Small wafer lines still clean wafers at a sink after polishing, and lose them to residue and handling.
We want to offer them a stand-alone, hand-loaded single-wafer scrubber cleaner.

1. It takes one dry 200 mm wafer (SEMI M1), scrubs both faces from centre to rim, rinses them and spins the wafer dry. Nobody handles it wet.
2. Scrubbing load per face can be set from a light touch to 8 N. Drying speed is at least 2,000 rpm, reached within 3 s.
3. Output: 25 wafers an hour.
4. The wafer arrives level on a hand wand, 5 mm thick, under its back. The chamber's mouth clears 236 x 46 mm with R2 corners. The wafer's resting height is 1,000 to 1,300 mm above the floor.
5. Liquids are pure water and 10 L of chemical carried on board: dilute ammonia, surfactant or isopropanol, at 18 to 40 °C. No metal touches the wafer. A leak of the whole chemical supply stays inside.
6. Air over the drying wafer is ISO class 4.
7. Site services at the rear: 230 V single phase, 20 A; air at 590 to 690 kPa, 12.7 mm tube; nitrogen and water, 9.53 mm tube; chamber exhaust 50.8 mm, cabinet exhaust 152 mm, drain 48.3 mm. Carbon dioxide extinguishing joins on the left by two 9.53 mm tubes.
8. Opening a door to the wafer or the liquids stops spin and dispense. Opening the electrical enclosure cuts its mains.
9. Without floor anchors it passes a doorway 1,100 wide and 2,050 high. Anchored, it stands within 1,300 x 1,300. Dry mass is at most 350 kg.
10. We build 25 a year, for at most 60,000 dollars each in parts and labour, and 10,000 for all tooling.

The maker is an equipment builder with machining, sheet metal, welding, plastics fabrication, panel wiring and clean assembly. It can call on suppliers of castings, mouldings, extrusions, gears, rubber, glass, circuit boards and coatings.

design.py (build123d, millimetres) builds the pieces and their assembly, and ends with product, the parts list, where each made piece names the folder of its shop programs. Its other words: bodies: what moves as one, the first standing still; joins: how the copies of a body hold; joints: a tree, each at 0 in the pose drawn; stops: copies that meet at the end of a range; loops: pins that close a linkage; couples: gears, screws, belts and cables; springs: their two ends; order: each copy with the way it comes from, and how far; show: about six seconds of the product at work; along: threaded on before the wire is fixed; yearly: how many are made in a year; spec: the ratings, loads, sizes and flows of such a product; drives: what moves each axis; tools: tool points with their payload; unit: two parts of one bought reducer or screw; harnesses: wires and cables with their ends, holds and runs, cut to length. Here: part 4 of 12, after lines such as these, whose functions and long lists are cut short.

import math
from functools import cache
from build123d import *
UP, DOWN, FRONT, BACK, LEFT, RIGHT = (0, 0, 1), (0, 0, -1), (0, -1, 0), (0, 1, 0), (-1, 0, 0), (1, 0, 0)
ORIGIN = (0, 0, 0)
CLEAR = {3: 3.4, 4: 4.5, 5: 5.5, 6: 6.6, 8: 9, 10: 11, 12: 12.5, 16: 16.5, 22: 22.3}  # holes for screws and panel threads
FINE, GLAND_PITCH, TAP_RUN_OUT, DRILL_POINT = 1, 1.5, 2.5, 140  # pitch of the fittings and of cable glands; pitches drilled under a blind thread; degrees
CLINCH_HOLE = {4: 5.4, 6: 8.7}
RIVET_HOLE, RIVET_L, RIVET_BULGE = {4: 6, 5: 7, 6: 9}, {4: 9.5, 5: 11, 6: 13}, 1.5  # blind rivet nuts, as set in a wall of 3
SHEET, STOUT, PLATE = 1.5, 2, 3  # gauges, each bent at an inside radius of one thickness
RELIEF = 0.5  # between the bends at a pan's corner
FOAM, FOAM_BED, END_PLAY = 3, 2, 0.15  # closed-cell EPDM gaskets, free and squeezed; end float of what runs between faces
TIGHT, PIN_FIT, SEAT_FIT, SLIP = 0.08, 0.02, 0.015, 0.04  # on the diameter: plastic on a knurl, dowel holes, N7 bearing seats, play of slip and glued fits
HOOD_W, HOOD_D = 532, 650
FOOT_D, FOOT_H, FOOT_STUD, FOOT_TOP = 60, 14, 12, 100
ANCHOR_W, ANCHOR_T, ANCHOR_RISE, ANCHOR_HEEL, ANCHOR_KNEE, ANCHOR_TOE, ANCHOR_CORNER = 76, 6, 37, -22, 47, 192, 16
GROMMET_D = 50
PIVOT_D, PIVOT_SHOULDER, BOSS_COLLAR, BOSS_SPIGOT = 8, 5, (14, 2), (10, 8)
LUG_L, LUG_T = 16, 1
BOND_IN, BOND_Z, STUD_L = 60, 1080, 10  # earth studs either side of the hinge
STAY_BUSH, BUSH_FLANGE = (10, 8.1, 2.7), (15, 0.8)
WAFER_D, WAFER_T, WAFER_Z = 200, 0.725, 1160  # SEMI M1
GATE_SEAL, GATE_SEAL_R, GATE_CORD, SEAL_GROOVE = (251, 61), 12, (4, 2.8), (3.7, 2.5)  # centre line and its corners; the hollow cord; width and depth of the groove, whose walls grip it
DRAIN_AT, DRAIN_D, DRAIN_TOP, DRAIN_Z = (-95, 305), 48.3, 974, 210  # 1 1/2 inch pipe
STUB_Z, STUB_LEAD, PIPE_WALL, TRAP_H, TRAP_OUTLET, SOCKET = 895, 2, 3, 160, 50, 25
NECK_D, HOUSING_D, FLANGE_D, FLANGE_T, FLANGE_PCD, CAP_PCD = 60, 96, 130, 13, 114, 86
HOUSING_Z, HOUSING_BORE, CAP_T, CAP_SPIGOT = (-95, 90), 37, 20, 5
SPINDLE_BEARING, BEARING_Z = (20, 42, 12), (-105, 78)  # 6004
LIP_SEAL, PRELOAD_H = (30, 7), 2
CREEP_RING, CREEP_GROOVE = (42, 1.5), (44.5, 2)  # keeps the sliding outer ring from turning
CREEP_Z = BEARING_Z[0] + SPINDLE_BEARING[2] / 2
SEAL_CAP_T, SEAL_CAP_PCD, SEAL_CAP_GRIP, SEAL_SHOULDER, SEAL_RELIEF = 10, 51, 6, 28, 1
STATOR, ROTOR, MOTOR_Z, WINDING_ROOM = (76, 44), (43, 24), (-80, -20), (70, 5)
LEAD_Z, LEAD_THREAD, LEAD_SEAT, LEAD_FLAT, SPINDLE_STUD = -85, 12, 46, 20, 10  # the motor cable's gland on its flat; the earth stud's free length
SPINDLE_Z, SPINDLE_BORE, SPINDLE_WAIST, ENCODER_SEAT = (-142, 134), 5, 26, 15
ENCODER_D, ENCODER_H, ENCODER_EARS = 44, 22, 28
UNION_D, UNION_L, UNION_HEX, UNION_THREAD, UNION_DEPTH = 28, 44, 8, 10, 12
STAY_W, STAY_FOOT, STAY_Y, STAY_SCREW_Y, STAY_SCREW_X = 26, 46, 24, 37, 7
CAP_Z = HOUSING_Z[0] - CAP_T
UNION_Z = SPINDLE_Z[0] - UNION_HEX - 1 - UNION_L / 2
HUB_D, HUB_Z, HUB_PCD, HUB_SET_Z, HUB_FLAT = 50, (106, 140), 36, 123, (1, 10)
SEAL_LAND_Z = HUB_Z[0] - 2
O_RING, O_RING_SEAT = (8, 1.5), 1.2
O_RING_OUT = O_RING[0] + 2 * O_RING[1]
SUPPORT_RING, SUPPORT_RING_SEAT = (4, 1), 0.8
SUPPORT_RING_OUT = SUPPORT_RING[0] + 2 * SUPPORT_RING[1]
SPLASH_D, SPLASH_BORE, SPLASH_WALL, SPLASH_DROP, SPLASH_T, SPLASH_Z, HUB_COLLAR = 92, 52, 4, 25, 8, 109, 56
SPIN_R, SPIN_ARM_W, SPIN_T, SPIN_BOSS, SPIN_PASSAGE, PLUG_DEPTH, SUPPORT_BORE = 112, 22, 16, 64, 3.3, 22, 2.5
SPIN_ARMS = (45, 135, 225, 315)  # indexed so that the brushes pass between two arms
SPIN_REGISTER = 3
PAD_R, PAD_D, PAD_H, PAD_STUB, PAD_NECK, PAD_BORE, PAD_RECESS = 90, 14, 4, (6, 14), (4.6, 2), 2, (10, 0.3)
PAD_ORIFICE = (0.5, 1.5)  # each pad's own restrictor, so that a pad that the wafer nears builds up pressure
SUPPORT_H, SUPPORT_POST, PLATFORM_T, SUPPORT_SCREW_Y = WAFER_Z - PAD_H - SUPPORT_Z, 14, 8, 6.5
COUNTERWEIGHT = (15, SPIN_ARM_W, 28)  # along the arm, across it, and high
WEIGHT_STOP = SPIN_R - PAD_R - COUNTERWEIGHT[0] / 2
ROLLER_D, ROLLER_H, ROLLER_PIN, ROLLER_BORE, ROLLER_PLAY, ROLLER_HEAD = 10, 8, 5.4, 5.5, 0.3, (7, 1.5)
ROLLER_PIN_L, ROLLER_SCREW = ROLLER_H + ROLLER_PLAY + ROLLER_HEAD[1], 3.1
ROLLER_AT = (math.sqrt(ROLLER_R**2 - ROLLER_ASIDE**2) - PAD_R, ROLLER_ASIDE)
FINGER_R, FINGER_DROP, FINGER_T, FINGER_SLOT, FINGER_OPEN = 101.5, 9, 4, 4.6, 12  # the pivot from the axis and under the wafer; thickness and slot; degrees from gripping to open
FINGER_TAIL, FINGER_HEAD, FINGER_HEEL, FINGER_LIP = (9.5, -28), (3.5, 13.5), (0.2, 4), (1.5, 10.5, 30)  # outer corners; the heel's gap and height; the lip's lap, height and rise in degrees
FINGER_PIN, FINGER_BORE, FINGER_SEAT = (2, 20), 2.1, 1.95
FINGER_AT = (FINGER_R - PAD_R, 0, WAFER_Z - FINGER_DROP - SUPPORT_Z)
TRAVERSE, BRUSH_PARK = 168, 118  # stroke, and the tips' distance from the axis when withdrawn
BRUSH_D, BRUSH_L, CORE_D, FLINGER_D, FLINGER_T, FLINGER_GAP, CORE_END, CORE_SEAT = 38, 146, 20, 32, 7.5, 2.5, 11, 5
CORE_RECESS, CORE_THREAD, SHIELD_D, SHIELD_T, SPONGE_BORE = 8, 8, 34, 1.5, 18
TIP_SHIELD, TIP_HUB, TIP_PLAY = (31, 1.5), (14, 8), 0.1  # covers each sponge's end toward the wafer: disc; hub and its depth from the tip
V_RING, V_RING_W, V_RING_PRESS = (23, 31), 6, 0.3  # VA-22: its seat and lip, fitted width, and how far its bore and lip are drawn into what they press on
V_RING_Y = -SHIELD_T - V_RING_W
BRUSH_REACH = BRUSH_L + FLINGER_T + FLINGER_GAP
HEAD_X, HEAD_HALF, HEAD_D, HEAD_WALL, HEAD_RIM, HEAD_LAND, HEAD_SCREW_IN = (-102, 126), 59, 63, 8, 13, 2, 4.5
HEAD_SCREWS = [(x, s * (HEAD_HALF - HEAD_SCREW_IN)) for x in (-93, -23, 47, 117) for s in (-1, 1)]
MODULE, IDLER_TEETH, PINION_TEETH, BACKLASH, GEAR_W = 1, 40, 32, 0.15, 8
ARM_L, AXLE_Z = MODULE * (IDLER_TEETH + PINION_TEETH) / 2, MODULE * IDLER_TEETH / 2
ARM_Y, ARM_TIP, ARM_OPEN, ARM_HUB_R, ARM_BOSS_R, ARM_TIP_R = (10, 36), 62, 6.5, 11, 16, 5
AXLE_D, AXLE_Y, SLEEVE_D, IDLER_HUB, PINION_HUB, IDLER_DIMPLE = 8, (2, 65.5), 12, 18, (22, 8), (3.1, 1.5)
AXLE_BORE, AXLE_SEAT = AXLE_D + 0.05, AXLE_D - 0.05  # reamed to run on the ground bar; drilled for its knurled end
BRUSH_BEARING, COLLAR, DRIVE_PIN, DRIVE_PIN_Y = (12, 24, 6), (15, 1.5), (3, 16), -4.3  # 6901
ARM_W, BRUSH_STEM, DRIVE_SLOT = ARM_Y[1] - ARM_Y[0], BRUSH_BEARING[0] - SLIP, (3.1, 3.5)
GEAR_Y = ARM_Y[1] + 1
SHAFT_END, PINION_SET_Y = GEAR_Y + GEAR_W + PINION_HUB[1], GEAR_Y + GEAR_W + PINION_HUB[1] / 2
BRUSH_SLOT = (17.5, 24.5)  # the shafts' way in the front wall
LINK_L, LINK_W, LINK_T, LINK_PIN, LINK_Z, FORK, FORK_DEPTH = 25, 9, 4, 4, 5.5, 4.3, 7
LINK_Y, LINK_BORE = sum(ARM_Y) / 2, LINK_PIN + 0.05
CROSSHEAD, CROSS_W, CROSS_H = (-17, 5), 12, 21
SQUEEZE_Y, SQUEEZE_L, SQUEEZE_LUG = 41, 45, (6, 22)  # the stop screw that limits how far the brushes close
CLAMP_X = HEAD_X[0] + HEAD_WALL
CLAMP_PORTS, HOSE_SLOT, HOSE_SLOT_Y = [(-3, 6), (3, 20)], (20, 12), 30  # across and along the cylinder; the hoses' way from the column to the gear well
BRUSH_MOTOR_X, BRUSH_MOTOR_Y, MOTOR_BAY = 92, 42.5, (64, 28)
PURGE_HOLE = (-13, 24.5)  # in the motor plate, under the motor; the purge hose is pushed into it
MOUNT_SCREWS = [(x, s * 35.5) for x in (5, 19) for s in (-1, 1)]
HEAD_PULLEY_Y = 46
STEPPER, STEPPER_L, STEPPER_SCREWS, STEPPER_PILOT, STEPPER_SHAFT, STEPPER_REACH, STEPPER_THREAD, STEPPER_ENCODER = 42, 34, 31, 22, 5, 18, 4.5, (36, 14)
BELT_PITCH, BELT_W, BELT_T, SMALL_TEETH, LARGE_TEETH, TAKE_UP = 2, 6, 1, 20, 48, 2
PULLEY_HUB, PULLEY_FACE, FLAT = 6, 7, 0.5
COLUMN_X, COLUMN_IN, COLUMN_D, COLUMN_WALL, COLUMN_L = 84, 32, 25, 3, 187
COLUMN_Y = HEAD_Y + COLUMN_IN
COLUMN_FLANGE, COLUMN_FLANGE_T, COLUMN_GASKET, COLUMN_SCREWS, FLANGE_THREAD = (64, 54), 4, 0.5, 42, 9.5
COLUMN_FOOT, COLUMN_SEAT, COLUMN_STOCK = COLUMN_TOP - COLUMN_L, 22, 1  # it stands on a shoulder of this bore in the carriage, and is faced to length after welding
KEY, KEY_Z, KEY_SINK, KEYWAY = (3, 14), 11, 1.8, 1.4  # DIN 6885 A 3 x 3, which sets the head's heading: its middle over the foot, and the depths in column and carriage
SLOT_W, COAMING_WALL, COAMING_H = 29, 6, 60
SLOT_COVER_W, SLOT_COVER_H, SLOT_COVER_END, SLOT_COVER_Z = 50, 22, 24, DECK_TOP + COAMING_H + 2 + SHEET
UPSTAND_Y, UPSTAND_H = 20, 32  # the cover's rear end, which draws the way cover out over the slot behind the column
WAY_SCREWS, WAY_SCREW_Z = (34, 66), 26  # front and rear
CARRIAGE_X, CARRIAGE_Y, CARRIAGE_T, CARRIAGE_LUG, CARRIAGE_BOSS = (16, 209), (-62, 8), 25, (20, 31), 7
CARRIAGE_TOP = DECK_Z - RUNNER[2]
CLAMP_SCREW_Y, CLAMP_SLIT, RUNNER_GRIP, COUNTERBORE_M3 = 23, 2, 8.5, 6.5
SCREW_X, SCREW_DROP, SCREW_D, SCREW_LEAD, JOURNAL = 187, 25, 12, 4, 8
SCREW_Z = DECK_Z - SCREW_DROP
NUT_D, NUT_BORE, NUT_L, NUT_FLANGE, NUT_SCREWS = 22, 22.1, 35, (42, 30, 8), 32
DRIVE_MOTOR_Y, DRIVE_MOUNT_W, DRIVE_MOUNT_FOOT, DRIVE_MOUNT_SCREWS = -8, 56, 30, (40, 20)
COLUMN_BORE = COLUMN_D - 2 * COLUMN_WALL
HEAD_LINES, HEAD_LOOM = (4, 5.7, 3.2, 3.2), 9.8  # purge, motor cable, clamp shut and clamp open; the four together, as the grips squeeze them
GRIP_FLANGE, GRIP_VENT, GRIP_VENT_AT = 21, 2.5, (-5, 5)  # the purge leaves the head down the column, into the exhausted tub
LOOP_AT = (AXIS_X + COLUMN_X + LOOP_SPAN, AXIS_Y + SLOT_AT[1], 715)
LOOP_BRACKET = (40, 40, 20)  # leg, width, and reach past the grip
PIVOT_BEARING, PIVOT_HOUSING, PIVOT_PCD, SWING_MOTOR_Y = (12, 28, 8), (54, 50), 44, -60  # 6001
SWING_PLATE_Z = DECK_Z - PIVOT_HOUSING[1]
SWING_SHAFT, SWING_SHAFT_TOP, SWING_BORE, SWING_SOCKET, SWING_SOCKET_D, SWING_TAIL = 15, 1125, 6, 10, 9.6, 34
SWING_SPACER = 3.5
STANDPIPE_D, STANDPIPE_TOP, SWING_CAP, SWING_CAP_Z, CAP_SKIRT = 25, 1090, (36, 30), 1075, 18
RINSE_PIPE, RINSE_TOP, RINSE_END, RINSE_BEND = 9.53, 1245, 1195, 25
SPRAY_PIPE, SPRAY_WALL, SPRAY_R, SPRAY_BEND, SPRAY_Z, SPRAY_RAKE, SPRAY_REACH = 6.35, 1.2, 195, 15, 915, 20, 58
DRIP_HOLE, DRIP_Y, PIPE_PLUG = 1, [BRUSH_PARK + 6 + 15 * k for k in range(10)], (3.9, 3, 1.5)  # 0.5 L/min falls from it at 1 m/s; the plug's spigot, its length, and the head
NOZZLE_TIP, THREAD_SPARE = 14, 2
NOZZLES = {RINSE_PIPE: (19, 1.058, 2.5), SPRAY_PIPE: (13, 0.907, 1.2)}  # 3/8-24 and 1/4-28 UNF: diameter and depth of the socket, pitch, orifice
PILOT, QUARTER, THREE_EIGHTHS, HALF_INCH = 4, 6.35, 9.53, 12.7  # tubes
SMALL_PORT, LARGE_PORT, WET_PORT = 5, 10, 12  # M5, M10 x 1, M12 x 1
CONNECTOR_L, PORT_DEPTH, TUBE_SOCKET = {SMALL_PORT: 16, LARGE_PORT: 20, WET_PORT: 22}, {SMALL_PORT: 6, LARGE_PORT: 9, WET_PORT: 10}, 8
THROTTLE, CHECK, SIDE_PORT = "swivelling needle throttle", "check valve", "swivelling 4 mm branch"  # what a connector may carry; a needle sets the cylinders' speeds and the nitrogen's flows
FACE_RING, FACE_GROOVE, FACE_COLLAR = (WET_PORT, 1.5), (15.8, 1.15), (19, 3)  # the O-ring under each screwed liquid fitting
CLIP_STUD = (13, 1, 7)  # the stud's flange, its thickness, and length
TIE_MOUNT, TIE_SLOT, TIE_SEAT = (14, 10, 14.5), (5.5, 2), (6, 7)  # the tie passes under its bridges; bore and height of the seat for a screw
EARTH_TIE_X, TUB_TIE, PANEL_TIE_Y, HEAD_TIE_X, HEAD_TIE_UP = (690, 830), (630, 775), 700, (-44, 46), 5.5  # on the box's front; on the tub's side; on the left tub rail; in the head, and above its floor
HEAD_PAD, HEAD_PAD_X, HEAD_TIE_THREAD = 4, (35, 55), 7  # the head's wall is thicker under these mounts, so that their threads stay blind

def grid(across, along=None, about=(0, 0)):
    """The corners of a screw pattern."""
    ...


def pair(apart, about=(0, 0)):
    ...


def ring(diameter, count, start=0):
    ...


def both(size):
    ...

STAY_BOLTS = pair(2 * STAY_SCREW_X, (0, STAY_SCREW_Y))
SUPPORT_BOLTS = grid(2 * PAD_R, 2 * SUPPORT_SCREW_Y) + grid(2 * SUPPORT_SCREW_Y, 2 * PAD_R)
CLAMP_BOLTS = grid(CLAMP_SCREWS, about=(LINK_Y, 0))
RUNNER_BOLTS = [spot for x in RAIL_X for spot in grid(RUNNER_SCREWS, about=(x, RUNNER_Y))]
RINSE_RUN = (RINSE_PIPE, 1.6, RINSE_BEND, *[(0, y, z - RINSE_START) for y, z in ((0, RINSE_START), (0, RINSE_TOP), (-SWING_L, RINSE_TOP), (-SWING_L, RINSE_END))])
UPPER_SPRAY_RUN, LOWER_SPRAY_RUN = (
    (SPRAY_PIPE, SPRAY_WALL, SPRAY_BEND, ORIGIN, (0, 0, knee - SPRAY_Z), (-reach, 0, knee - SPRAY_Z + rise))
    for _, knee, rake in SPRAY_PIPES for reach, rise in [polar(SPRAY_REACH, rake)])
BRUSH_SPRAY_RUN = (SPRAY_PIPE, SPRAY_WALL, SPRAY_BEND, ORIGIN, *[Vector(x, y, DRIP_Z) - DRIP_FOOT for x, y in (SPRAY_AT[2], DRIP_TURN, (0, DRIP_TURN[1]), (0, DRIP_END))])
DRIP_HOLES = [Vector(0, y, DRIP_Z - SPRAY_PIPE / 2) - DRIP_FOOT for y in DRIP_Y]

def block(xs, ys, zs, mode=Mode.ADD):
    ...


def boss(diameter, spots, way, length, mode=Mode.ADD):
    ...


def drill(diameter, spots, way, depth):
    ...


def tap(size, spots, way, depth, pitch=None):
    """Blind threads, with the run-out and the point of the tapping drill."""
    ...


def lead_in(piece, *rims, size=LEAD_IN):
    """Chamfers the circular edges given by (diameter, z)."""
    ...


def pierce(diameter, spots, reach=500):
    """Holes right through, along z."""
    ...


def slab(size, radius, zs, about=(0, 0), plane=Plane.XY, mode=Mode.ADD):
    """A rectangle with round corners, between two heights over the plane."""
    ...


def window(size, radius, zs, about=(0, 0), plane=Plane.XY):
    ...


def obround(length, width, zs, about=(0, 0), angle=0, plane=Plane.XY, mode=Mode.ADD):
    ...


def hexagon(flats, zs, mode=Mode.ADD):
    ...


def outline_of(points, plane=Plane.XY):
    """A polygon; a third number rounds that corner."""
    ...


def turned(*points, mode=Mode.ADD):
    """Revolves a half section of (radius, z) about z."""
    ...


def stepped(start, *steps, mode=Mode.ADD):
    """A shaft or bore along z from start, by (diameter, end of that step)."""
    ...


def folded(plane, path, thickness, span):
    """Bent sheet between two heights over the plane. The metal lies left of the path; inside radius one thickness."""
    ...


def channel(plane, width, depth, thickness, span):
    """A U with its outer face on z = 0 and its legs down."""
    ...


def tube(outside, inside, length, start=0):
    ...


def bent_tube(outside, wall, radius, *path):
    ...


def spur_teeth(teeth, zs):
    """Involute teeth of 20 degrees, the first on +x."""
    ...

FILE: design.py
def make_drain_stub():
    with BuildPart() as stub:
        tube(DRAIN_D, DRAIN_D - 2 * PIPE_WALL, DRAIN_TOP - STUB_Z)
        lead_in(stub, (DRAIN_D, 0), size=STUB_LEAD)
    return stub.part


def make_slot_coaming():
    with BuildPart() as coaming:
        obround(TRAVERSE, SLOT_W + 2 * COAMING_WALL, (0, COAMING_H), angle=90)
        obround(TRAVERSE, SLOT_W, (0, COAMING_H), angle=90, mode=Mode.SUBTRACT)
    return coaming.part


# Spindle and chuck


def make_spindle_housing():
    (bottom, top), seat = HOUSING_Z, SPINDLE_BEARING[1]
    with BuildPart() as housing:
        stepped(bottom, (HOUSING_D, -FLANGE_T), (FLANGE_D, 0), (NECK_D, top))
        stepped(bottom, (STATOR[0] + SLIP, MOTOR_Z[1]), (WINDING_ROOM[0], MOTOR_Z[1] + WINDING_ROOM[1]), (HOUSING_BORE, BEARING_Z[1]), (seat - SEAT_FIT, top), mode=Mode.SUBTRACT)
        lead_in(housing, (NECK_D, top), (seat, top), (FLANGE_D, 0), (FLANGE_D, -FLANGE_T), (HOUSING_D, bottom), (STATOR[0], bottom))
        pierce(CLEAR[6], ring(FLANGE_PCD, 4, 45))
        tap(5, [(x, y, bottom) for x, y in ring(CAP_PCD, 4, 45)], UP, 12)
        tap(3, [(x, y, top) for x, y in ring(SEAL_CAP_PCD, 4, 45)], DOWN, 8)
        block((LEAD_SEAT, HOUSING_D), both(HOUSING_D), [LEAD_Z + z for z in both(LEAD_FLAT)], Mode.SUBTRACT)
        drill(LEAD_THREAD, [(0, 0, LEAD_Z)], RIGHT, HOUSING_D)  # M12 x 1.5, the motor cable's gland
        pierce(4, [(0, -FLANGE_PCD / 2)])  # M4, the earth stud
    return housing.part


def make_seal_cap():
    """Clamps the upper bearing's outer ring and carries the lip seal."""
    with BuildPart() as cap:
        stepped(0, (NECK_D, SEAL_CAP_T))
        stepped(0, (HOUSING_BORE, SEAL_RELIEF), (SEAL_SHOULDER, SEAL_CAP_T - LIP_SEAL[1]), (LIP_SEAL[0], SEAL_CAP_T), mode=Mode.SUBTRACT)
        lead_in(cap, (NECK_D, SEAL_CAP_T), (LIP_SEAL[0], SEAL_CAP_T))
        pierce(CLEAR[3], ring(SEAL_CAP_PCD, 4, 45))
        drill(COUNTERBORE_M3, [(x, y, SEAL_CAP_GRIP) for x, y in ring(SEAL_CAP_PCD, 4, 45)], UP, SEAL_CAP_T)
    return cap.part


def make_spindle_cap():
    """The lower bearing's outer ring slides in it, on the wave washer."""
    top, seat = HOUSING_Z[0] + CAP_SPIGOT, SPINDLE_BEARING[1] + SLIP / 2
    with BuildPart() as cap:
        stepped(CAP_Z, (HOUSING_D, HOUSING_Z[0]), (STATOR[0], top))
        stepped(CAP_Z, (LIP_SEAL[0], BEARING_Z[0] - PRELOAD_H), (seat, top), mode=Mode.SUBTRACT)
        stepped(CREEP_Z - CREEP_GROOVE[1] / 2, (CREEP_GROOVE[0], CREEP_Z + CREEP_GROOVE[1] / 2), mode=Mode.SUBTRACT)
        lead_in(cap, (STATOR[0], top), (seat, top), (HOUSING_D, CAP_Z))
        pierce(CLEAR[5], ring(CAP_PCD, 4, 45))
        tap(3, [(x, y, CAP_Z) for x, y in pair(2 * ENCODER_EARS)], UP, 7)
        tap(4, [(x, y, CAP_Z) for x, y in STAY_BOLTS], UP, 8)
    return cap.part


def make_spindle_shaft():
    (seat, _, width), (bottom, top) = SPINDLE_BEARING, SPINDLE_Z
    with BuildPart() as shaft:
        stepped(bottom, (ENCODER_SEAT, BEARING_Z[0] - 1), (seat, BEARING_Z[0] + width), (ROTOR[1] - SLIP, MOTOR_Z[1]), (SPINDLE_WAIST, BEARING_Z[1]), (seat, SEAL_LAND_Z), (seat - SLIP, top))
        lead_in(shaft, (ENCODER_SEAT, bottom), (seat, BEARING_Z[0] - 1), (seat, top))
        stepped(bottom, (SPINDLE_BORE, top - O_RING_SEAT), (O_RING_OUT, top), mode=Mode.SUBTRACT)
        tap(UNION_THREAD, [(0, 0, bottom)], UP, UNION_DEPTH, FINE)
        block((seat / 2 - HUB_FLAT[0], seat), both(seat), [HUB_SET_Z + z for z in both(HUB_FLAT[1])], Mode.SUBTRACT)  # for the hub's set screw
    return shaft.part


def make_union_stay():
    drop = UNION_Z - CAP_Z
    with BuildPart() as stay:
        folded(Plane.YZ, [(STAY_FOOT, 0), (STAY_Y, 0), (STAY_Y, drop - 10)], STOUT, both(STAY_W))
        pierce(CLEAR[4], STAY_BOLTS)
        drill(CLEAR[4], [(0, STAY_Y, drop)], BACK, STOUT)
    return stay.part


def make_chuck_hub():
    with BuildPart() as hub:
        stepped(HUB_Z[0], (HUB_COLLAR, SPLASH_Z), (SPLASH_BORE + TIGHT, SPLASH_Z + SPLASH_T), (HUB_D, HUB_Z[1]))  # the splash ring's seat is knurled
        stepped(HUB_Z[0], (SPINDLE_BEARING[0], SPINDLE_Z[1]), (SPINDLE_BORE, HUB_Z[1] - O_RING_SEAT), (O_RING_OUT, HUB_Z[1]), mode=Mode.SUBTRACT)
        lead_in(hub, (HUB_COLLAR, HUB_Z[0]), (SPLASH_BORE, SPLASH_Z + SPLASH_T), (SPINDLE_BEARING[0], HUB_Z[0]), (HUB_D, HUB_Z[1]))
        tap(4, [(x, y, HUB_Z[1]) for x, y in ring(HUB_PCD, 4, 45)], DOWN, 11)
        drill(5, [(0, 0, HUB_SET_Z)], RIGHT, HUB_D)  # M5
    return hub.part


def make_splash_ring():
    outer, bore = SPLASH_D / 2, SPLASH_BORE / 2
    with BuildPart() as bell:
        turned((bore, 0), (outer - SPLASH_WALL, 0), (outer - SPLASH_WALL, -SPLASH_DROP), (outer, -SPLASH_DROP), (outer, SPLASH_T / 2), (HUB_D / 2 + 2, SPLASH_T), (bore, SPLASH_T))
    return bell.part


def make_spin_plate():
    with BuildPart() as plate:
        with BuildSketch() as plan:
            Circle(SPIN_BOSS / 2)
            Rectangle(2 * SPIN_R, SPIN_ARM_W)
            Rectangle(SPIN_ARM_W, 2 * SPIN_R)
            fillet(plan.vertices().filter_by(lambda v: math.hypot(v.X, v.Y) < SPIN_BOSS), 10)
        extrude(amount=SPIN_T)
        tube(SPIN_BOSS - 4, HUB_D + SLIP, SPIN_REGISTER, -SPIN_REGISTER)  # centres the chuck on the hub
        with BuildSketch(), PolarLocations(SPIN_R - WEIGHT_STOP / 2, len(SPIN_ARMS)):
            Rectangle(WEIGHT_STOP, SPIN_ARM_W)
        extrude(amount=-SPIN_REGISTER)  # the counterweights pull against these shoulders
        drill(SPINDLE_BORE, [ORIGIN], UP, SPIN_T / 2 + 3)
        for way in (RIGHT, BACK, LEFT, FRONT):
            tip = Vector(way) * SPIN_R + Vector(0, 0, SPIN_T / 2)
            drill(SPIN_PASSAGE, [(0, 0, SPIN_T / 2)], way, SPIN_R)
            drill(4, [tip - Vector(way) * PLUG_DEPTH], way, PLUG_DEPTH)  # M4, plugged
        drill(SUPPORT_BORE, [(x, y, SPIN_T) for x, y in ring(2 * PAD_R, 4)], DOWN, SPIN_T / 2)
        drill(SUPPORT_RING_OUT, [(x, y, SPIN_T) for x, y in ring(2 * PAD_R, 4)], DOWN, SUPPORT_RING_SEAT)
        pierce(CLEAR[4], ring(HUB_PCD, 4, 45) + SUPPORT_BOLTS)
    return plate.part


def make_wafer_support():
    half, reach = SUPPORT_POST / 2, SPIN_R - PAD_R
    side = [(-half, 0), (half, 0), (half, SUPPORT_H - PLATFORM_T, 6), (reach, SUPPORT_H - PLATFORM_T), (reach, SUPPORT_H), (-half, SUPPORT_H)]
    with BuildPart() as support:
        extrude(outline_of(side, Plane.XZ), SPIN_ARM_W / 2, both=True)
        pierce(SUPPORT_BORE, [(0, 0)])
        tap(PAD_STUB[0], [(0, 0, SUPPORT_H)], DOWN, PAD_STUB[1] + THREAD_SPARE)
        pierce(3, [ROLLER_AT])  # M3
        block((half, reach), both(FINGER_SLOT), (0, SUPPORT_H), Mode.SUBTRACT)
        drill(FINGER_SEAT, [Vector(FINGER_AT) - (0, SPIN_ARM_W / 2, 0)], BACK, SPIN_ARM_W)
        tap(4, [(0, y) for y in both(2 * SUPPORT_SCREW_Y)], UP, 15)
    return support.part


def make_edge_finger():
    """Origin on its pivot, as it grips. Spinning throws the tail out: the jaw presses on the wafer's edge and the lip closes over it.
    At rest the tail's weight swings it open, against the support; with no wafer the heel stops it."""
    jaw, post = WAFER_D / 2 - FINGER_R, PAD_R + SUPPORT_POST / 2 - FINGER_R
    (outer, foot), (neck, top), (gap, heel), (lap, lip, rise) = FINGER_TAIL, FINGER_HEAD, FINGER_HEEL, FINGER_LIP
    toe = post / math.cos(math.radians(FINGER_OPEN)) - foot * math.tan(math.radians(FINGER_OPEN))
    tip = lip + lap * math.tan(math.radians(rise))
    side = [(toe, foot), (outer, foot, 1), (outer, -heel / 2, 3), (neck, FINGER_DROP, 3), (neck, top, 1), (jaw, top, 1), (jaw - lap, tip + RELIEF), (jaw - lap, tip),
            (jaw, lip, 1), (jaw, heel + 2, 1.5), (post + gap, heel), (post + 1, 0)]
    with BuildPart() as finger:
        extrude(outline_of(side, Plane.XZ), FINGER_T / 2, both=True)
        drill(FINGER_BORE, [(0, -FINGER_T / 2, 0)], BACK, FINGER_T)
    return finger.part


def make_counterweight():
    """Hangs under an arm; it curls the arm up as far as the support leans out, so that pad and roller keep their radius at speed."""
    with BuildPart() as weight:
        slab(COUNTERWEIGHT, 0, (-COUNTERWEIGHT[2], 0))
        pierce(CLEAR[4], [(0, y) for y in both(2 * SUPPORT_SCREW_Y)])
    return weight.part


def make_wafer_pad():
    with BuildPart() as pad:
        stepped(-PAD_STUB[1], (PAD_STUB[0], -PAD_NECK[1]), (PAD_NECK[0], 0), (PAD_D, PAD_H))  # M6; the rim is knurled for the fingers
        lead_in(pad, (PAD_STUB[0], -PAD_STUB[1]), (PAD_D, PAD_H))
        stepped(-PAD_STUB[1], (PAD_BORE, PAD_H - PAD_RECESS[1] - PAD_ORIFICE[1]), (PAD_ORIFICE[0], PAD_H - PAD_RECESS[1]), (PAD_RECESS[0], PAD_H), mode=Mode.SUBTRACT)
    return pad.part


def make_rim_roller():
    bore, outer = ROLLER_BORE / 2, ROLLER_D / 2
    with BuildPart() as roller:
        turned((bore, 0), (outer, 0), (outer, ROLLER_H - 3), (outer - 1.5, ROLLER_H), (bore, ROLLER_H))
    return roller.part


def make_roller_pin():
    with BuildPart() as pin:
        stepped(0, (ROLLER_PIN, ROLLER_H + ROLLER_PLAY), (ROLLER_HEAD[0], ROLLER_PIN_L))
        lead_in(pin, (ROLLER_HEAD[0], ROLLER_PIN_L))
        pierce(ROLLER_SCREW, [(0, 0)])
    return pin.part


# Brush head: y runs back from its front face

HEAD_PLANE = Plane(ORIGIN, x_dir=RIGHT, z_dir=BACK)  # the head is alike above and below its middle
HEAD_SIZE, HEAD_MIDDLE = (HEAD_X[1] - HEAD_X[0], 2 * HEAD_HALF), (sum(HEAD_X) / 2, 0)
HEAD_POCKET = (HEAD_SIZE[0] - 2 * HEAD_WALL, 2 * (HEAD_HALF - HEAD_RIM))
HEAD_TIES = [(x, HEAD_WALL + HEAD_PAD, HEAD_TIE_UP - HEAD_POCKET[1] / 2) for x in HEAD_TIE_X]


def head_seal(plane):
    """The gasket and its groove, between the pocket and the cover's screws."""
    out = HEAD_LAND + FOAM
    with BuildSketch(plane, mode=Mode.PRIVATE) as band:
        with Locations(HEAD_MIDDLE):
            RectangleRounded(HEAD_POCKET[0] + 2 * out, HEAD_POCKET[1] + 2 * out, 6 + out)
        offset(amount=-FOAM, mode=Mode.SUBTRACT)
    return band.sketch

def make_head_housing():
    end, shaft = HEAD_X[1] - HEAD_WALL, BRUSH_BEARING[0]
    with BuildPart() as housing:
        slab(HEAD_SIZE, 6, (0, HEAD_D), HEAD_MIDDLE, HEAD_PLANE)
        window(HEAD_POCKET, 6, (BRUSH_MOTOR_Y, HEAD_D), HEAD_MIDDLE, HEAD_PLANE)
        gears, motor = HEAD_POCKET[1] / 2, MOTOR_BAY[1]
        half = [(end, motor, 8.5), (MOTOR_BAY[0], motor), (MOTOR_BAY[0], gears, 8.5), (CLAMP_X, gears, 8.5)]
        upper, pad, (inner, outer) = [(p[0], -p[1], *p[2:]) for p in reversed(half)], gears - 2 * HEAD_TIE_UP, HEAD_PAD_X  # the sketch's y points down
        round_pads = [*half[:2], (outer, pad, 8.5), (inner, pad), (inner, gears, 8.5), (-inner, gears, 8.5), (-inner, pad), (CLAMP_X, pad, 8.5)]
        for lower, floor in ((half, HEAD_WALL + HEAD_PAD), (round_pads, HEAD_WALL)):
            extrude(outline_of(lower + upper, HEAD_PLANE.offset(floor)), BRUSH_MOTOR_Y - floor, dir=BACK, mode=Mode.SUBTRACT)
        for side in (-1, 1):
            obround(BRUSH_SLOT[1] - BRUSH_SLOT[0], shaft + 1.5, (0, HEAD_WALL), (0, side * sum(BRUSH_SLOT) / 2), 90, HEAD_PLANE, Mode.SUBTRACT)
        extrude(head_seal(HEAD_PLANE.offset(HEAD_D)), FOAM_BED, dir=FRONT, mode=Mode.SUBTRACT)
        drill(AXLE_SEAT, [(ARM_L, AXLE_Y[0], z) for z in both(2 * AXLE_Z)], BACK, HEAD_WALL)
        drill(CLEAR[4], [(HEAD_X[0], y, z) for y, z in CLAMP_BOLTS], RIGHT, HEAD_WALL)
        drill(4, [(HEAD_X[0], SQUEEZE_Y, 0)], RIGHT, HEAD_WALL)  # M4, the stop screw
        tap(3, [(x, HEAD_D, z) for x, z in HEAD_SCREWS], FRONT, 10)
        tap(3, [(BRUSH_MOTOR_X + x, BRUSH_MOTOR_Y, z) for x, z in MOUNT_SCREWS], FRONT, 10)
        tap(3, HEAD_TIES, FRONT, HEAD_TIE_THREAD)  # the clamp hoses' tie mounts
        drill(COLUMN_BORE, [(COLUMN_X, COLUMN_IN, -HEAD_HALF)], UP, HEAD_HALF - motor)
        obround(*HOSE_SLOT, (-HEAD_HALF, -motor), (COLUMN_X - HOSE_SLOT[0] / 2, HOSE_SLOT_Y), mode=Mode.SUBTRACT)
        tap(4, [(x, y, -HEAD_HALF) for x, y in grid(COLUMN_SCREWS, about=(COLUMN_X, COLUMN_IN))], UP, FLANGE_THREAD)
    return housing.part


def make_head_gasket():
    with BuildPart() as gasket:
        extrude(head_seal(Plane.XY), FOAM)
    return gasket.part


def make_head_cover():
    with BuildPart() as cover:
        slab(HEAD_SIZE, 6, (0, PLATE), HEAD_MIDDLE)
        pierce(CLEAR[3], HEAD_SCREWS)
        pierce(AXLE_BORE, [(ARM_L, z) for z in both(2 * AXLE_Z)])  # reamed
    return cover.part


def make_axle_cap():
    """Welded all round over the axles' holes in the cover."""
    with BuildPart() as cap:
        obround(2 * AXLE_Z, 2 * AXLE_D, (0, SHEET), angle=90)
    return cap.part


def make_pivot_axle():
    with BuildPart() as axle:
        stepped(AXLE_Y[0], (AXLE_D, AXLE_Y[1]))
        lead_in(axle, *[(AXLE_D, y) for y in AXLE_Y])
    return axle.part


def stepper_holes():
    pierce(STEPPER_PILOT + 0.5, [(0, 0)])
    pierce(CLEAR[3], grid(STEPPER_SCREWS))


def take_up(width, spots, angle=0):
    """Slots in which a motor slides to tension its belt."""
    for about in spots:
        obround(TAKE_UP, width, both(2 * PLATE), about, angle, mode=Mode.SUBTRACT)


def make_brush_motor_plate():
    with BuildPart() as plate:
        slab((STEPPER + 8, HEAD_POCKET[1] - 2), 6, (0, PLATE))
        stepper_holes()
        take_up(CLEAR[3], MOUNT_SCREWS)
        pierce(HEAD_LINES[0], [PURGE_HOLE])
    return plate.part


def make_brush_arm():
    """Origin on its pivot; the brush and the fork lie toward -x, and z runs back from its front face."""
    with BuildPart() as arm:
        with BuildSketch() as side:
            with Locations((-ARM_L / 2, 0)):
                SlotCenterToCenter(ARM_L, 2 * ARM_HUB_R)
            with Locations((-ARM_L, 0)):
                Circle(ARM_BOSS_R)
            with Locations((-(ARM_L + ARM_TIP) / 2, 0)):
                SlotCenterToCenter(ARM_TIP - ARM_L, 2 * ARM_TIP_R)
            fillet(side.vertices().filter_by(lambda v: abs(math.hypot(v.X + ARM_L, v.Y) - ARM_BOSS_R) < 0.01), 6)
        extrude(amount=ARM_W)
        pierce(SLEEVE_D, [(0, 0)])  # reamed
        pierce(BRUSH_BEARING[1] - SEAT_FIT, [(-ARM_L, 0)])  # bored through for both bearings
        pierce(LINK_PIN - PIN_FIT, [(-ARM_TIP, 0)])  # reamed
        block((-ARM_TIP - ARM_TIP_R, -ARM_TIP + FORK_DEPTH), both(2 * ARM_BOSS_R), ((ARM_W - FORK) / 2, (ARM_W + FORK) / 2), Mode.SUBTRACT)
    return arm.part


def make_brush_bearing_spacer():
    """Pressed into the arm, as the shoulder of both outer rings."""
    _, seat, width = BRUSH_BEARING
    with BuildPart() as spacer:
        tube(seat + PIN_FIT, seat - 4, ARM_W - 2 * width)
        lead_in(spacer, (seat, 0), (seat, ARM_W - 2 * width))
    return spacer.part


def make_pivot_sleeve():
    """Pressed into the arm; its long end is the idler gear's journal."""
    with BuildPart() as sleeve:
        stepped(HEAD_WALL + END_PLAY, (COLLAR[0], ARM_Y[0]), (SLEEVE_D + 0.03, ARM_Y[1]), (SLEEVE_D - 0.08, HEAD_D - END_PLAY))
        chamfer(sleeve.edges().group_by(Axis.Z)[-1], 0.3)
        pierce(AXLE_BORE, [(0, 0)])
    return sleeve.part


def make_idler_gear():
    with BuildPart() as gear:
        spur_teeth(IDLER_TEETH, (GEAR_Y, GEAR_Y + GEAR_W))
        stepped(ARM_Y[1] + END_PLAY, (IDLER_HUB, HEAD_D - END_PLAY))
        drill(IDLER_DIMPLE[0], [(IDLER_HUB / 2, 0, HEAD_PULLEY_Y + PULLEY_HUB / 2)], LEFT, IDLER_DIMPLE[1])  # the pulley's set screw stands in it
        pierce(SLEEVE_D, [(0, 0)])
    return gear.part


def make_brush_pinion():
    with BuildPart() as gear:
        spur_teeth(PINION_TEETH, (GEAR_Y, GEAR_Y + GEAR_W))
        stepped(ARM_Y[1], (COLLAR[0], GEAR_Y), (PINION_HUB[0], SHAFT_END))
        pierce(BRUSH_BEARING[0], [(0, 0)])
        drill(4, [(0, 0, PINION_SET_Y)], RIGHT, PINION_HUB[0])  # M4
    return gear.part


def make_brush_shaft():
    diameter, tip = BRUSH_BEARING[0], CORE_END - BRUSH_REACH
    with BuildPart() as shaft:
        stepped(tip, (BRUSH_STEM, ARM_Y[0] - COLLAR[1]), (COLLAR[0], ARM_Y[0]), (diameter, ARM_Y[1]), (BRUSH_STEM, SHAFT_END))
        chamfer(shaft.edges().group_by(Axis.Z)[0] + shaft.edges().group_by(Axis.Z)[-1], 0.5)
        block((diameter / 2 - FLAT, diameter), both(diameter), (GEAR_Y + GEAR_W, SHAFT_END), Mode.SUBTRACT)
        tap(4, [(0, 0, tip)], UP, CORE_THREAD)
        drill(DRIVE_PIN[0] - PIN_FIT, [(-diameter, 0, DRIVE_PIN_Y)], RIGHT, 2 * diameter)  # reamed
    return shaft.part


def make_brush_core():
    with BuildPart() as core:
        stepped(TIP_SHIELD[1] + 2 * TIP_PLAY - BRUSH_REACH, (CORE_D, BRUSH_L - BRUSH_REACH), (FLINGER_D, V_RING_Y), (V_RING[0], -FLINGER_GAP))  # knurled under the sponge
        chamfer(core.edges().group_by(Axis.Z)[0], 1)
        stepped(-BRUSH_REACH, (TIP_HUB[0], TIP_HUB[1] - BRUSH_REACH), (CLEAR[4], CORE_END - BRUSH_REACH), (BRUSH_BEARING[0], 0), mode=Mode.SUBTRACT)
        obround(DRIVE_PIN[1], DRIVE_SLOT[0], (-FLINGER_GAP - DRIVE_SLOT[1], 0), mode=Mode.SUBTRACT)
    return core.part


def make_tip_shield():
    """Origin on the brush's tip; the brush's screw clamps it into the core."""
    with BuildPart() as shield:
        stepped(0, TIP_SHIELD, (TIP_HUB[0] - TIP_PLAY, TIP_HUB[1]))
        lead_in(shield, (TIP_HUB[0], TIP_HUB[1]))
        stepped(0, (CORE_RECESS, CORE_SEAT), (CLEAR[4], TIP_HUB[1]), mode=Mode.SUBTRACT)
    return shield.part


def make_slot_shield():
    """A face seal: it rides on the shaft, and the V-ring presses it over the head's slot wherever the brush stands."""
    with BuildPart() as shield:
        tube(SHIELD_D, BRUSH_BEARING[0] + 0.2, SHIELD_T)
    return shield.part


def make_clamp_link():
    with BuildPart() as link:
        obround(LINK_L, LINK_W, both(LINK_T), (LINK_L / 2, 0))
        pierce(LINK_BORE, [(0, 0), (LINK_L, 0)])  # reamed
    return link.part


def make_crosshead():
    with BuildPart() as crosshead:
        block(CROSSHEAD, both(CROSS_H), both(CROSS_W))
        block((-FORK_DEPTH, CROSSHEAD[1]), both(CROSS_H), both(FORK), Mode.SUBTRACT)
        block((CROSSHEAD[0], CROSSHEAD[0] + SQUEEZE_LUG[0]), both(CROSS_H), (0, SQUEEZE_LUG[1]))  # meets the stop screw
        pierce(LINK_PIN - PIN_FIT, [(0, y) for y in both(2 * LINK_Z)])  # reamed
        tap(5, [(CROSSHEAD[0], 0, 0)], RIGHT, 9.5)
    return crosshead.part


# Traverse


def make_head_column():
    with BuildPart() as column:
        tube(COLUMN_D, COLUMN_BORE, COLUMN_L)
        obround(KEY[1] - KEY[0], KEY[0], (COLUMN_D / 2 - KEY_SINK, COLUMN_D), (0, KEY_Z), 90, Plane.YZ, Mode.SUBTRACT)
    return column.part


def make_column_flange():
    with BuildPart() as flange:
        slab(COLUMN_FLANGE, 5, (-COLUMN_FLANGE_T, 0))
        pierce(COLUMN_D + 0.1, [(0, 0)])
        pierce(CLEAR[4], grid(COLUMN_SCREWS))
    return flange.part


def make_column_gasket():
    with BuildPart() as gasket:
        slab(COLUMN_FLANGE, 5, (0, COLUMN_GASKET))
        pierce(COLUMN_D, [(0, 0)])
        pierce(CLEAR[4], grid(COLUMN_SCREWS))
    return gasket.part


def make_slot_cover():
    with BuildPart() as cover:
        channel(Plane.XZ, SLOT_COVER_W, SLOT_COVER_H, SHEET, (2 * SHEET + RELIEF - UPSTAND_Y, TRAVERSE + SLOT_COVER_END))
        folded(Plane.YZ, [(0, -SHEET), (UPSTAND_Y, -SHEET), (UPSTAND_Y, UPSTAND_H)], SHEET, both(SLOT_COVER_W - 4 * SHEET))
        drill(CLEAR[3], [(x, UPSTAND_Y, WAY_SCREW_Z) for x in both(WAY_SCREWS[0])], FRONT, SHEET)
        pierce(COLUMN_D + 0.1, [(0, 0)])
    return cover.part


def make_carriage():
    """Origin on the column's axis, in the face that the runner blocks lie on."""
    left, right = (x - COLUMN_X for x in CARRIAGE_X)
    (front, back), (lug, lug_end), nut_x, nut_z = CARRIAGE_Y, CARRIAGE_LUG, SCREW_X - COLUMN_X, SCREW_Z - CARRIAGE_TOP
    plan = [(left, front), (right, front), (right, back), (lug, back, 7), (lug, lug_end), (-lug, lug_end), (-lug, back, 7), (left, back)]
    runners = [(x - COLUMN_X, y - COLUMN_Y) for x, y in RUNNER_BOLTS]
    with BuildPart() as carriage:
        extrude(outline_of(plan), CARRIAGE_T, dir=DOWN)
        block((2 * nut_x - right, right), CARRIAGE_Y, (0, CARRIAGE_BOSS))
        stepped(-CARRIAGE_T, (COLUMN_SEAT, COLUMN_FOOT - CARRIAGE_TOP), (COLUMN_D, 0), mode=Mode.SUBTRACT)
        block((0, COLUMN_D / 2 + KEYWAY), both(KEY[0]), (-CARRIAGE_T, 0), Mode.SUBTRACT)
        block(both(CLAMP_SLIT), (0, lug_end), (-CARRIAGE_T, 0), Mode.SUBTRACT)  # the clamp's slit
        drill(CLEAR[5], [(0, CLAMP_SCREW_Y, -CARRIAGE_T / 2)], LEFT, lug)
        drill(5, [(0, CLAMP_SCREW_Y, -CARRIAGE_T / 2)], RIGHT, lug)  # M5
        pierce(CLEAR[3], runners)
        drill(COUNTERBORE_M3, [(x, y, -RUNNER_GRIP) for x, y in runners], DOWN, CARRIAGE_T)
        drill(NUT_BORE, [(nut_x, front, nut_z)], BACK, back - front)
        tap(4, [(nut_x + x, front, nut_z) for x in both(NUT_SCREWS)], BACK, 10)
    return carriage.part


def make_traverse_motor_mount():
    """Origin on the motor's face; the foot lies against the deck."""
    with BuildPart() as mount:
        folded(Plane.YZ, [(-STEPPER / 2 - 2, 0), (SCREW_DROP, 0), (SCREW_DROP, DRIVE_MOUNT_FOOT)], STOUT, both(DRIVE_MOUNT_W))
        stepper_holes()
        drill(CLEAR[4], [(x, SCREW_DROP, DRIVE_MOUNT_SCREWS[1]) for x in both(DRIVE_MOUNT_SCREWS[0])], FRONT, STOUT)
    return mount.part


def make_loop_bracket():
    """Welded to the tub's side; origin in the grip that holds the standing end of the head's lines."""
    (leg, width, reach), wall = LOOP_BRACKET, HOOD_W - SHEET - LOOP_AT[0]
    with BuildPart() as bracket:
        folded(Plane.XZ, [(wall, -leg), (wall, 0), (-reach, 0)], PLATE, both(width))
        drill(COLUMN_BORE, [ORIGIN], DOWN, PLATE)
    return bracket.part


# Rinse arm and spray pipes


def make_arm_housing():
    """Bored through; deck and motor plate shut the bearings and their spacer in."""
    (diameter, height), seat = PIVOT_HOUSING, PIVOT_BEARING[1]
    with BuildPart() as housing:
        tube(diameter, seat - SEAT_FIT, height)
        lead_in(housing, (seat, 0), (seat, height), (diameter, 0), (diameter, height))
        pierce(CLEAR[4], ring(PIVOT_PCD, 3, 90))
    return housing.part


def make_arm_bearing_spacer():
    _, seat, width = PIVOT_BEARING
    with BuildPart() as spacer:
        tube(seat - 0.1, seat - 4, PIVOT_HOUSING[1] - 2 * width)
    return spacer.part


def make_arm_motor_plate():
    with BuildPart() as plate:
        slab((PIVOT_HOUSING[0], PIVOT_HOUSING[0] - SWING_MOTOR_Y), 6, (-PLATE, 0), (0, SWING_MOTOR_Y / 2))
        pierce(PIVOT_BEARING[1] - 5, [(0, 0)])
        pierce(CLEAR[4], ring(PIVOT_PCD, 3, 90))
        take_up(STEPPER_PILOT + 0.5, [(0, SWING_MOTOR_Y)], 90)
        take_up(CLEAR[3], grid(STEPPER_SCREWS, about=(0, SWING_MOTOR_Y)), 90)
    return plate.part


def make_arm_shaft():
    seat, top = PIVOT_BEARING[0], SWING_SHAFT_TOP - SWING_PLATE_Z
    with BuildPart() as shaft:
        stepped(-SWING_TAIL, (seat, PIVOT_HOUSING[1]), (SWING_SHAFT, top))  # knurled under the cap
        chamfer(shaft.edges().group_by(Axis.Z)[0] + shaft.edges().group_by(Axis.Z)[-1], 0.5)
        stepped(-SWING_TAIL, (SWING_BORE, top - SWING_SOCKET), (SWING_SOCKET_D, top), mode=Mode.SUBTRACT)
        block((seat / 2 - FLAT, seat), both(seat), (-SWING_SPACER - PULLEY_HUB, -SWING_SPACER), Mode.SUBTRACT)
    return shaft.part


def make_arm_cap():
    diameter, height = SWING_CAP
    with BuildPart() as cap:
        turned((0, 0), (diameter / 2, 0), (diameter / 2, height - 5), (SWING_SHAFT / 2 + 2, height), (0, height))
        stepped(0, (STANDPIPE_D + 4, CAP_SKIRT), (SWING_SHAFT - TIGHT, height), mode=Mode.SUBTRACT)
        lead_in(cap, (SWING_SHAFT, height))
    return cap.part


def make_rinse_pipe():
    with BuildPart() as pipe:
        bent_tube(*RINSE_RUN)
    return pipe.part


def make_upper_spray_pipe():
    with BuildPart() as pipe:
        bent_tube(*UPPER_SPRAY_RUN)
    return pipe.part


def make_lower_spray_pipe():
    with BuildPart() as pipe:
        bent_tube(*LOWER_SPRAY_RUN)
    return pipe.part


def make_brush_spray_pipe():
    """Keeps the parked sponges wet, and flushes them between wafers, by a row of streams that fall straight onto them."""
    with BuildPart() as pipe:
        bent_tube(*BRUSH_SPRAY_RUN)
        drill(DRIP_HOLE, DRIP_HOLES, UP, SPRAY_PIPE / 2)
    return pipe.part


def make_pipe_plug():
    with BuildPart() as plug:
        stepped(-PIPE_PLUG[1], (PIPE_PLUG[0], 0), (SPRAY_PIPE, PIPE_PLUG[2]))
    return plug.part


def nozzle(pipe):
    """Screws on with PTFE tape; the pipe's end lies on z = 0, and the jet leaves along +z."""
    size, pitch, orifice = NOZZLES[pipe]
    turned((0, -size), (size / 2, -size), (size / 2, NOZZLE_TIP / 2), (2.5, NOZZLE_TIP), (0, NOZZLE_TIP))
    tap(pipe, [(0, 0, -size)], UP, size + THREAD_SPARE, pitch)
    pierce(orifice, [(0, 0)])


def make_rinse_nozzle():
    with BuildPart() as jet:
        nozzle(RINSE_PIPE)
    return jet.part


def make_spray_nozzle():
    with BuildPart() as jet:
        nozzle(SPRAY_PIPE)
    return jet.part


# Standard parts

CAP_HEAD = {3: (5.5, 2.5), 4: (7, 3), 5: (8.5, 4), 6: (10, 5)}  # ISO 4762: head, key
BUTTON_HEAD = {3: (5.7, 2), 4: (7.6, 2.5), 5: (9.5, 3)}  # ISO 7380
HEX_HEAD = {4: (7, 2.8)}  # ISO 4017: flats, height
GLAND = {12: (15, 16.8, 16, 7), 16: (19, 21.2, 19, 10)}  # EN 62444: flats, the dome's diameter and shoulder, bore


@cache
def make_cap_screw(d, length):
    head, key = CAP_HEAD[d]
    with BuildPart() as screw:
        turned((0, -length), (d / 2, -length), (d / 2, 0), (head / 2, 0), (head / 2, 0.9 * d), (0.45 * head, d), (0, d))
        hexagon(key, (0.45 * d, d), Mode.SUBTRACT)
    return screw.part


@cache
def make_button_screw(d, length):
    head, key = BUTTON_HEAD[d]
    with BuildPart() as screw:
        turned((0, -length), (d / 2, -length), (d / 2, 0), (head / 2, 0), (head / 2, 0.08 * d), (0.455 * head, 0.22 * d), (0.2 * head, 0.55 * d), (0, 0.55 * d))
        hexagon(key, (0.22 * d, d), Mode.SUBTRACT)
    return screw.part


@cache
def make_set_screw(d, length):
    with BuildPart() as screw:
        turned((0, -length), (0.38 * d, -length), (d / 2, 0.12 * d - length), (d / 2, 0), (0, 0))
        hexagon(d / 2, (-0.39 * length, 0), Mode.SUBTRACT)
    return screw.part


@cache
def make_hex_screw(d, length):
    flats, head = HEX_HEAD[d]
    with BuildPart() as screw:
        turned((0, -length), (0.38 * d, -length), (d / 2, 0.12 * d - length), (d / 2, 0), (0, 0))
        hexagon(flats, (0, head))
    return screw.part


@cache
def make_nut(d, flats, height):
    with BuildPart() as nut:
        hexagon(flats, (0, height))
        pierce(d, [(0, 0)])
    return nut.part


@cache
def make_ring(outside, inside, length):
    """Washers, spacers, standoffs, bearing rings, seals and sleeves."""
    with BuildPart() as plain:
        tube(outside, inside, length)
    return plain.part


@cache
def make_dowel(d, length):
    with BuildPart() as pin:
        stepped(0, (d, length))
        chamfer(pin.edges().filter_by(GeomType.CIRCLE), d / 10)
    return pin.part


def make_parallel_key():
    width, length = KEY
    with BuildPart() as key:
        obround(length - width, width, (0, width), angle=90)
    return key.part


@cache
def make_clinch_nut(d, outside, height):
    with BuildPart() as nut:
        stepped(-0.9, (CLINCH_HOLE[d], 0), (outside, height))
        pierce(d, [(0, 0)])
    return nut.part


def make_rivet_nut(d):  # its small head sinks flush into the hole's edge, and is left off
    hole = RIVET_HOLE[d]
    with BuildPart() as nut:
        stepped(-RIVET_L[d], (hole, -PLATE - RIVET_BULGE), (hole + RIVET_BULGE, -PLATE), (hole, 0))
        stepped(-RIVET_L[d], (d, -PLATE - RIVET_BULGE), (CLEAR[d], 0), mode=Mode.SUBTRACT)
    return nut.part


def make_o_ring(bore, cord):
    with BuildPart() as seal:
        Torus((bore + cord) / 2, cord / 2)
    return seal.part


def make_gate_seal():
    """A hollow cord in the neck's groove. The gate squeezes it by a quarter, and as the gate drops it wipes the water back onto the sill."""
    with BuildPart() as seal:
        with BuildSketch(mode=Mode.PRIVATE) as run:
            RectangleRounded(*GATE_SEAL, GATE_SEAL_R)
        with BuildSketch(Plane(run.wire() @ 0, z_dir=run.wire() % 0)):
            Circle(GATE_CORD[0] / 2)
            Circle(GATE_CORD[1] / 2, mode=Mode.SUBTRACT)
        sweep(path=run.wire())
        drill(1, [(0, GATE_SEAL[1] / 2, 0)], BACK, GATE_CORD[0])  # vent
    return seal.part


def make_v_ring():
    """Stretched on its seat, with its back on z = 0 and its lip up."""
    bore, rim, lip = (V_RING[0] - V_RING_PRESS) / 2, V_RING[1] / 2, V_RING_W + V_RING_PRESS
    with BuildPart() as seal:
        turned((bore, 0), (rim, 0), (rim, 3), (bore + 1.5, 3.4), (rim, lip - 0.8), (rim, lip), (rim - 0.8, lip), (bore, 4.4))
    return seal.part


def make_weld_stud():
    with BuildPart() as stud:
        stepped(0, (13, LUG_T), (4, STUD_L))
    return stud.part


def make_line_grip():
    """A split rubber bung with a hole that grips the head's lines, and one that vents and drains."""
    with BuildPart() as grip:
        stepped(-14, (COLUMN_BORE + 0.4, 0), (GRIP_FLANGE, 3))
        lead_in(grip, (COLUMN_BORE, -14), size=1)
        pierce(HEAD_LOOM, [(0, 0)])
        pierce(GRIP_VENT, [GRIP_VENT_AT])
    return grip.part


@cache
def make_pivot_screw():
    with BuildPart() as screw:
        stepped(-PIVOT_SHOULDER - 9, (6, -PIVOT_SHOULDER), (PIVOT_D, 0), (13, 5.5))
        hexagon(4, (2, 5.5), Mode.SUBTRACT)
    return screw.part


def make_stay_bush():
    outside, inside, length = STAY_BUSH
    with BuildPart() as bush:
        stepped(-length, (outside, 0), BUSH_FLANGE)
        pierce(inside, [(0, 0)])
    return bush.part


@cache
def make_thumb_screw():
    with BuildPart() as screw:
        stepped(-18, (6, 0), (18, 6))
        chamfer(screw.edges().group_by(Axis.Z)[-1], 1)
        pierce(3, ring(19, 8))
    return screw.part


@cache
def make_grommet(panel, hole=GROMMET_D):
    with BuildPart() as grommet:
        stepped(-panel - 2, (hole + 1.6, -panel), (hole, 0), (hole + 8, 3))
        pierce(hole - 6, [(0, 0)])
    return grommet.part


def make_slot_grommet(panel, length, width):
    with BuildPart() as grommet:
        for grow, zs in ((1.6, (-panel - 2, -panel)), (0, (-panel, 0)), (8, (0, 3))):
            obround(length, width + grow, zs)
        obround(length, width - 6, (-panel - 2, 3), mode=Mode.SUBTRACT)
    return grommet.part


def make_clip_stud():
    flange, thickness, length = CLIP_STUD
    with BuildPart() as stud:
        stepped(0, (flange, thickness), (4, length))
    return stud.part


def make_tie_mount():
    """Screws on an M4 weld stud, or takes an M3 screw; the cables lie along x on its bridges."""
    (length, width, height), (slot, gap) = TIE_MOUNT, TIE_SLOT
    with BuildPart() as mount:
        slab((length, width), 2, (CLIP_STUD[1], height))
        block(both(slot), both(width), (height - 2 * gap, height - gap), Mode.SUBTRACT)
        stepped(0, (4, TIE_SEAT[1]), (TIE_SEAT[0], height), mode=Mode.SUBTRACT)
    return mount.part


def seal_collar():
    """The collar of a fitting seated on z = 0, with its O-ring's groove."""
    stepped(0, FACE_COLLAR)
    turned((WET_PORT / 2, 0), (FACE_GROOVE[0] / 2, 0), (FACE_GROOVE[0] / 2, FACE_GROOVE[1]), (WET_PORT / 2, FACE_GROOVE[1]), mode=Mode.SUBTRACT)

@cache
def make_connector(size, thread, extra):
    """A straight tube connector, seated on z = 0; a throttle's needle or a branch stands along y."""
    length, shank = CONNECTOR_L[thread], PORT_DEPTH[thread] - 1.5
    with BuildPart() as connector:
        stepped(-shank, (thread, 0), (size + 3.5, length - 2.5), (size + 2, length - 1), (size + 3.5, length))
        hexagon(round(max(size, thread)) + 4, (0, length / 2))
        if thread == WET_PORT:
            seal_collar()
        if extra == THROTTLE:
            boss(5, [(0, 0, length / 4)], BACK, 16)
            boss(7, [(0, 16, length / 4)], BACK, 5)
        if extra == SIDE_PORT:
            boss(7, [(0, 0, length / 4)], BACK, 2 * TUBE_SOCKET)
            drill(PILOT, [(0, TUBE_SOCKET, length / 4)], BACK, TUBE_SOCKET)
            drill(PILOT / 2, [(0, 0, length / 4)], BACK, TUBE_SOCKET)
        stepped(-shank, (min(0.6 * thread, 0.7 * size), length - TUBE_SOCKET), (size, length), mode=Mode.SUBTRACT)
    return connector.part


def make_port_plug():
    with BuildPart() as plug:
        stepped(1.5 - PORT_DEPTH[LARGE_PORT], (LARGE_PORT, 0), (LARGE_PORT + 4, 3))
        hexagon(5, (-2, 3), Mode.SUBTRACT)
    return plug.part


def make_earth_lug():
    with BuildPart() as lug:
        obround(LUG_L - 4, 8, (0, LUG_T), (0, 2 - LUG_L / 2), 90)
        boss(5.5, [(0, -LUG_L, 3)], BACK, 7)
        pierce(4.3, [(0, 0)])
    return lug.part


def make_cable_gland(thread):
    flats, dome, shoulder, bore = GLAND[thread]
    with BuildPart() as gland:
        turned((0, -8), (thread / 2, -8), (thread / 2, 0), (0.4 * flats, 0), (0.4 * flats, 5.5), (dome / 2, 5.5), (dome / 2, shoulder), (0.4 * flats, shoulder + 6), (0, shoulder + 6))
        hexagon(flats, (0, 3.5))
        pierce(bore, [(0, 0)])
    return gland.part


# Bought hardware


@cache
def make_foot_pad():
    with BuildPart() as pad:
        turned((0, 0), (FOOT_D / 2, 0), (FOOT_D / 2, FOOT_H - 5, 2), (12, FOOT_H), (0, FOOT_H))
    return pad.part


@cache
def make_foot_stud():
    with BuildPart() as stud:
        stepped(FOOT_H, (16, ANCHOR_RISE - 10), (FOOT_STUD, FOOT_TOP))
        hexagon(19, (ANCHOR_RISE - 10, ANCHOR_RISE))
    return stud.part
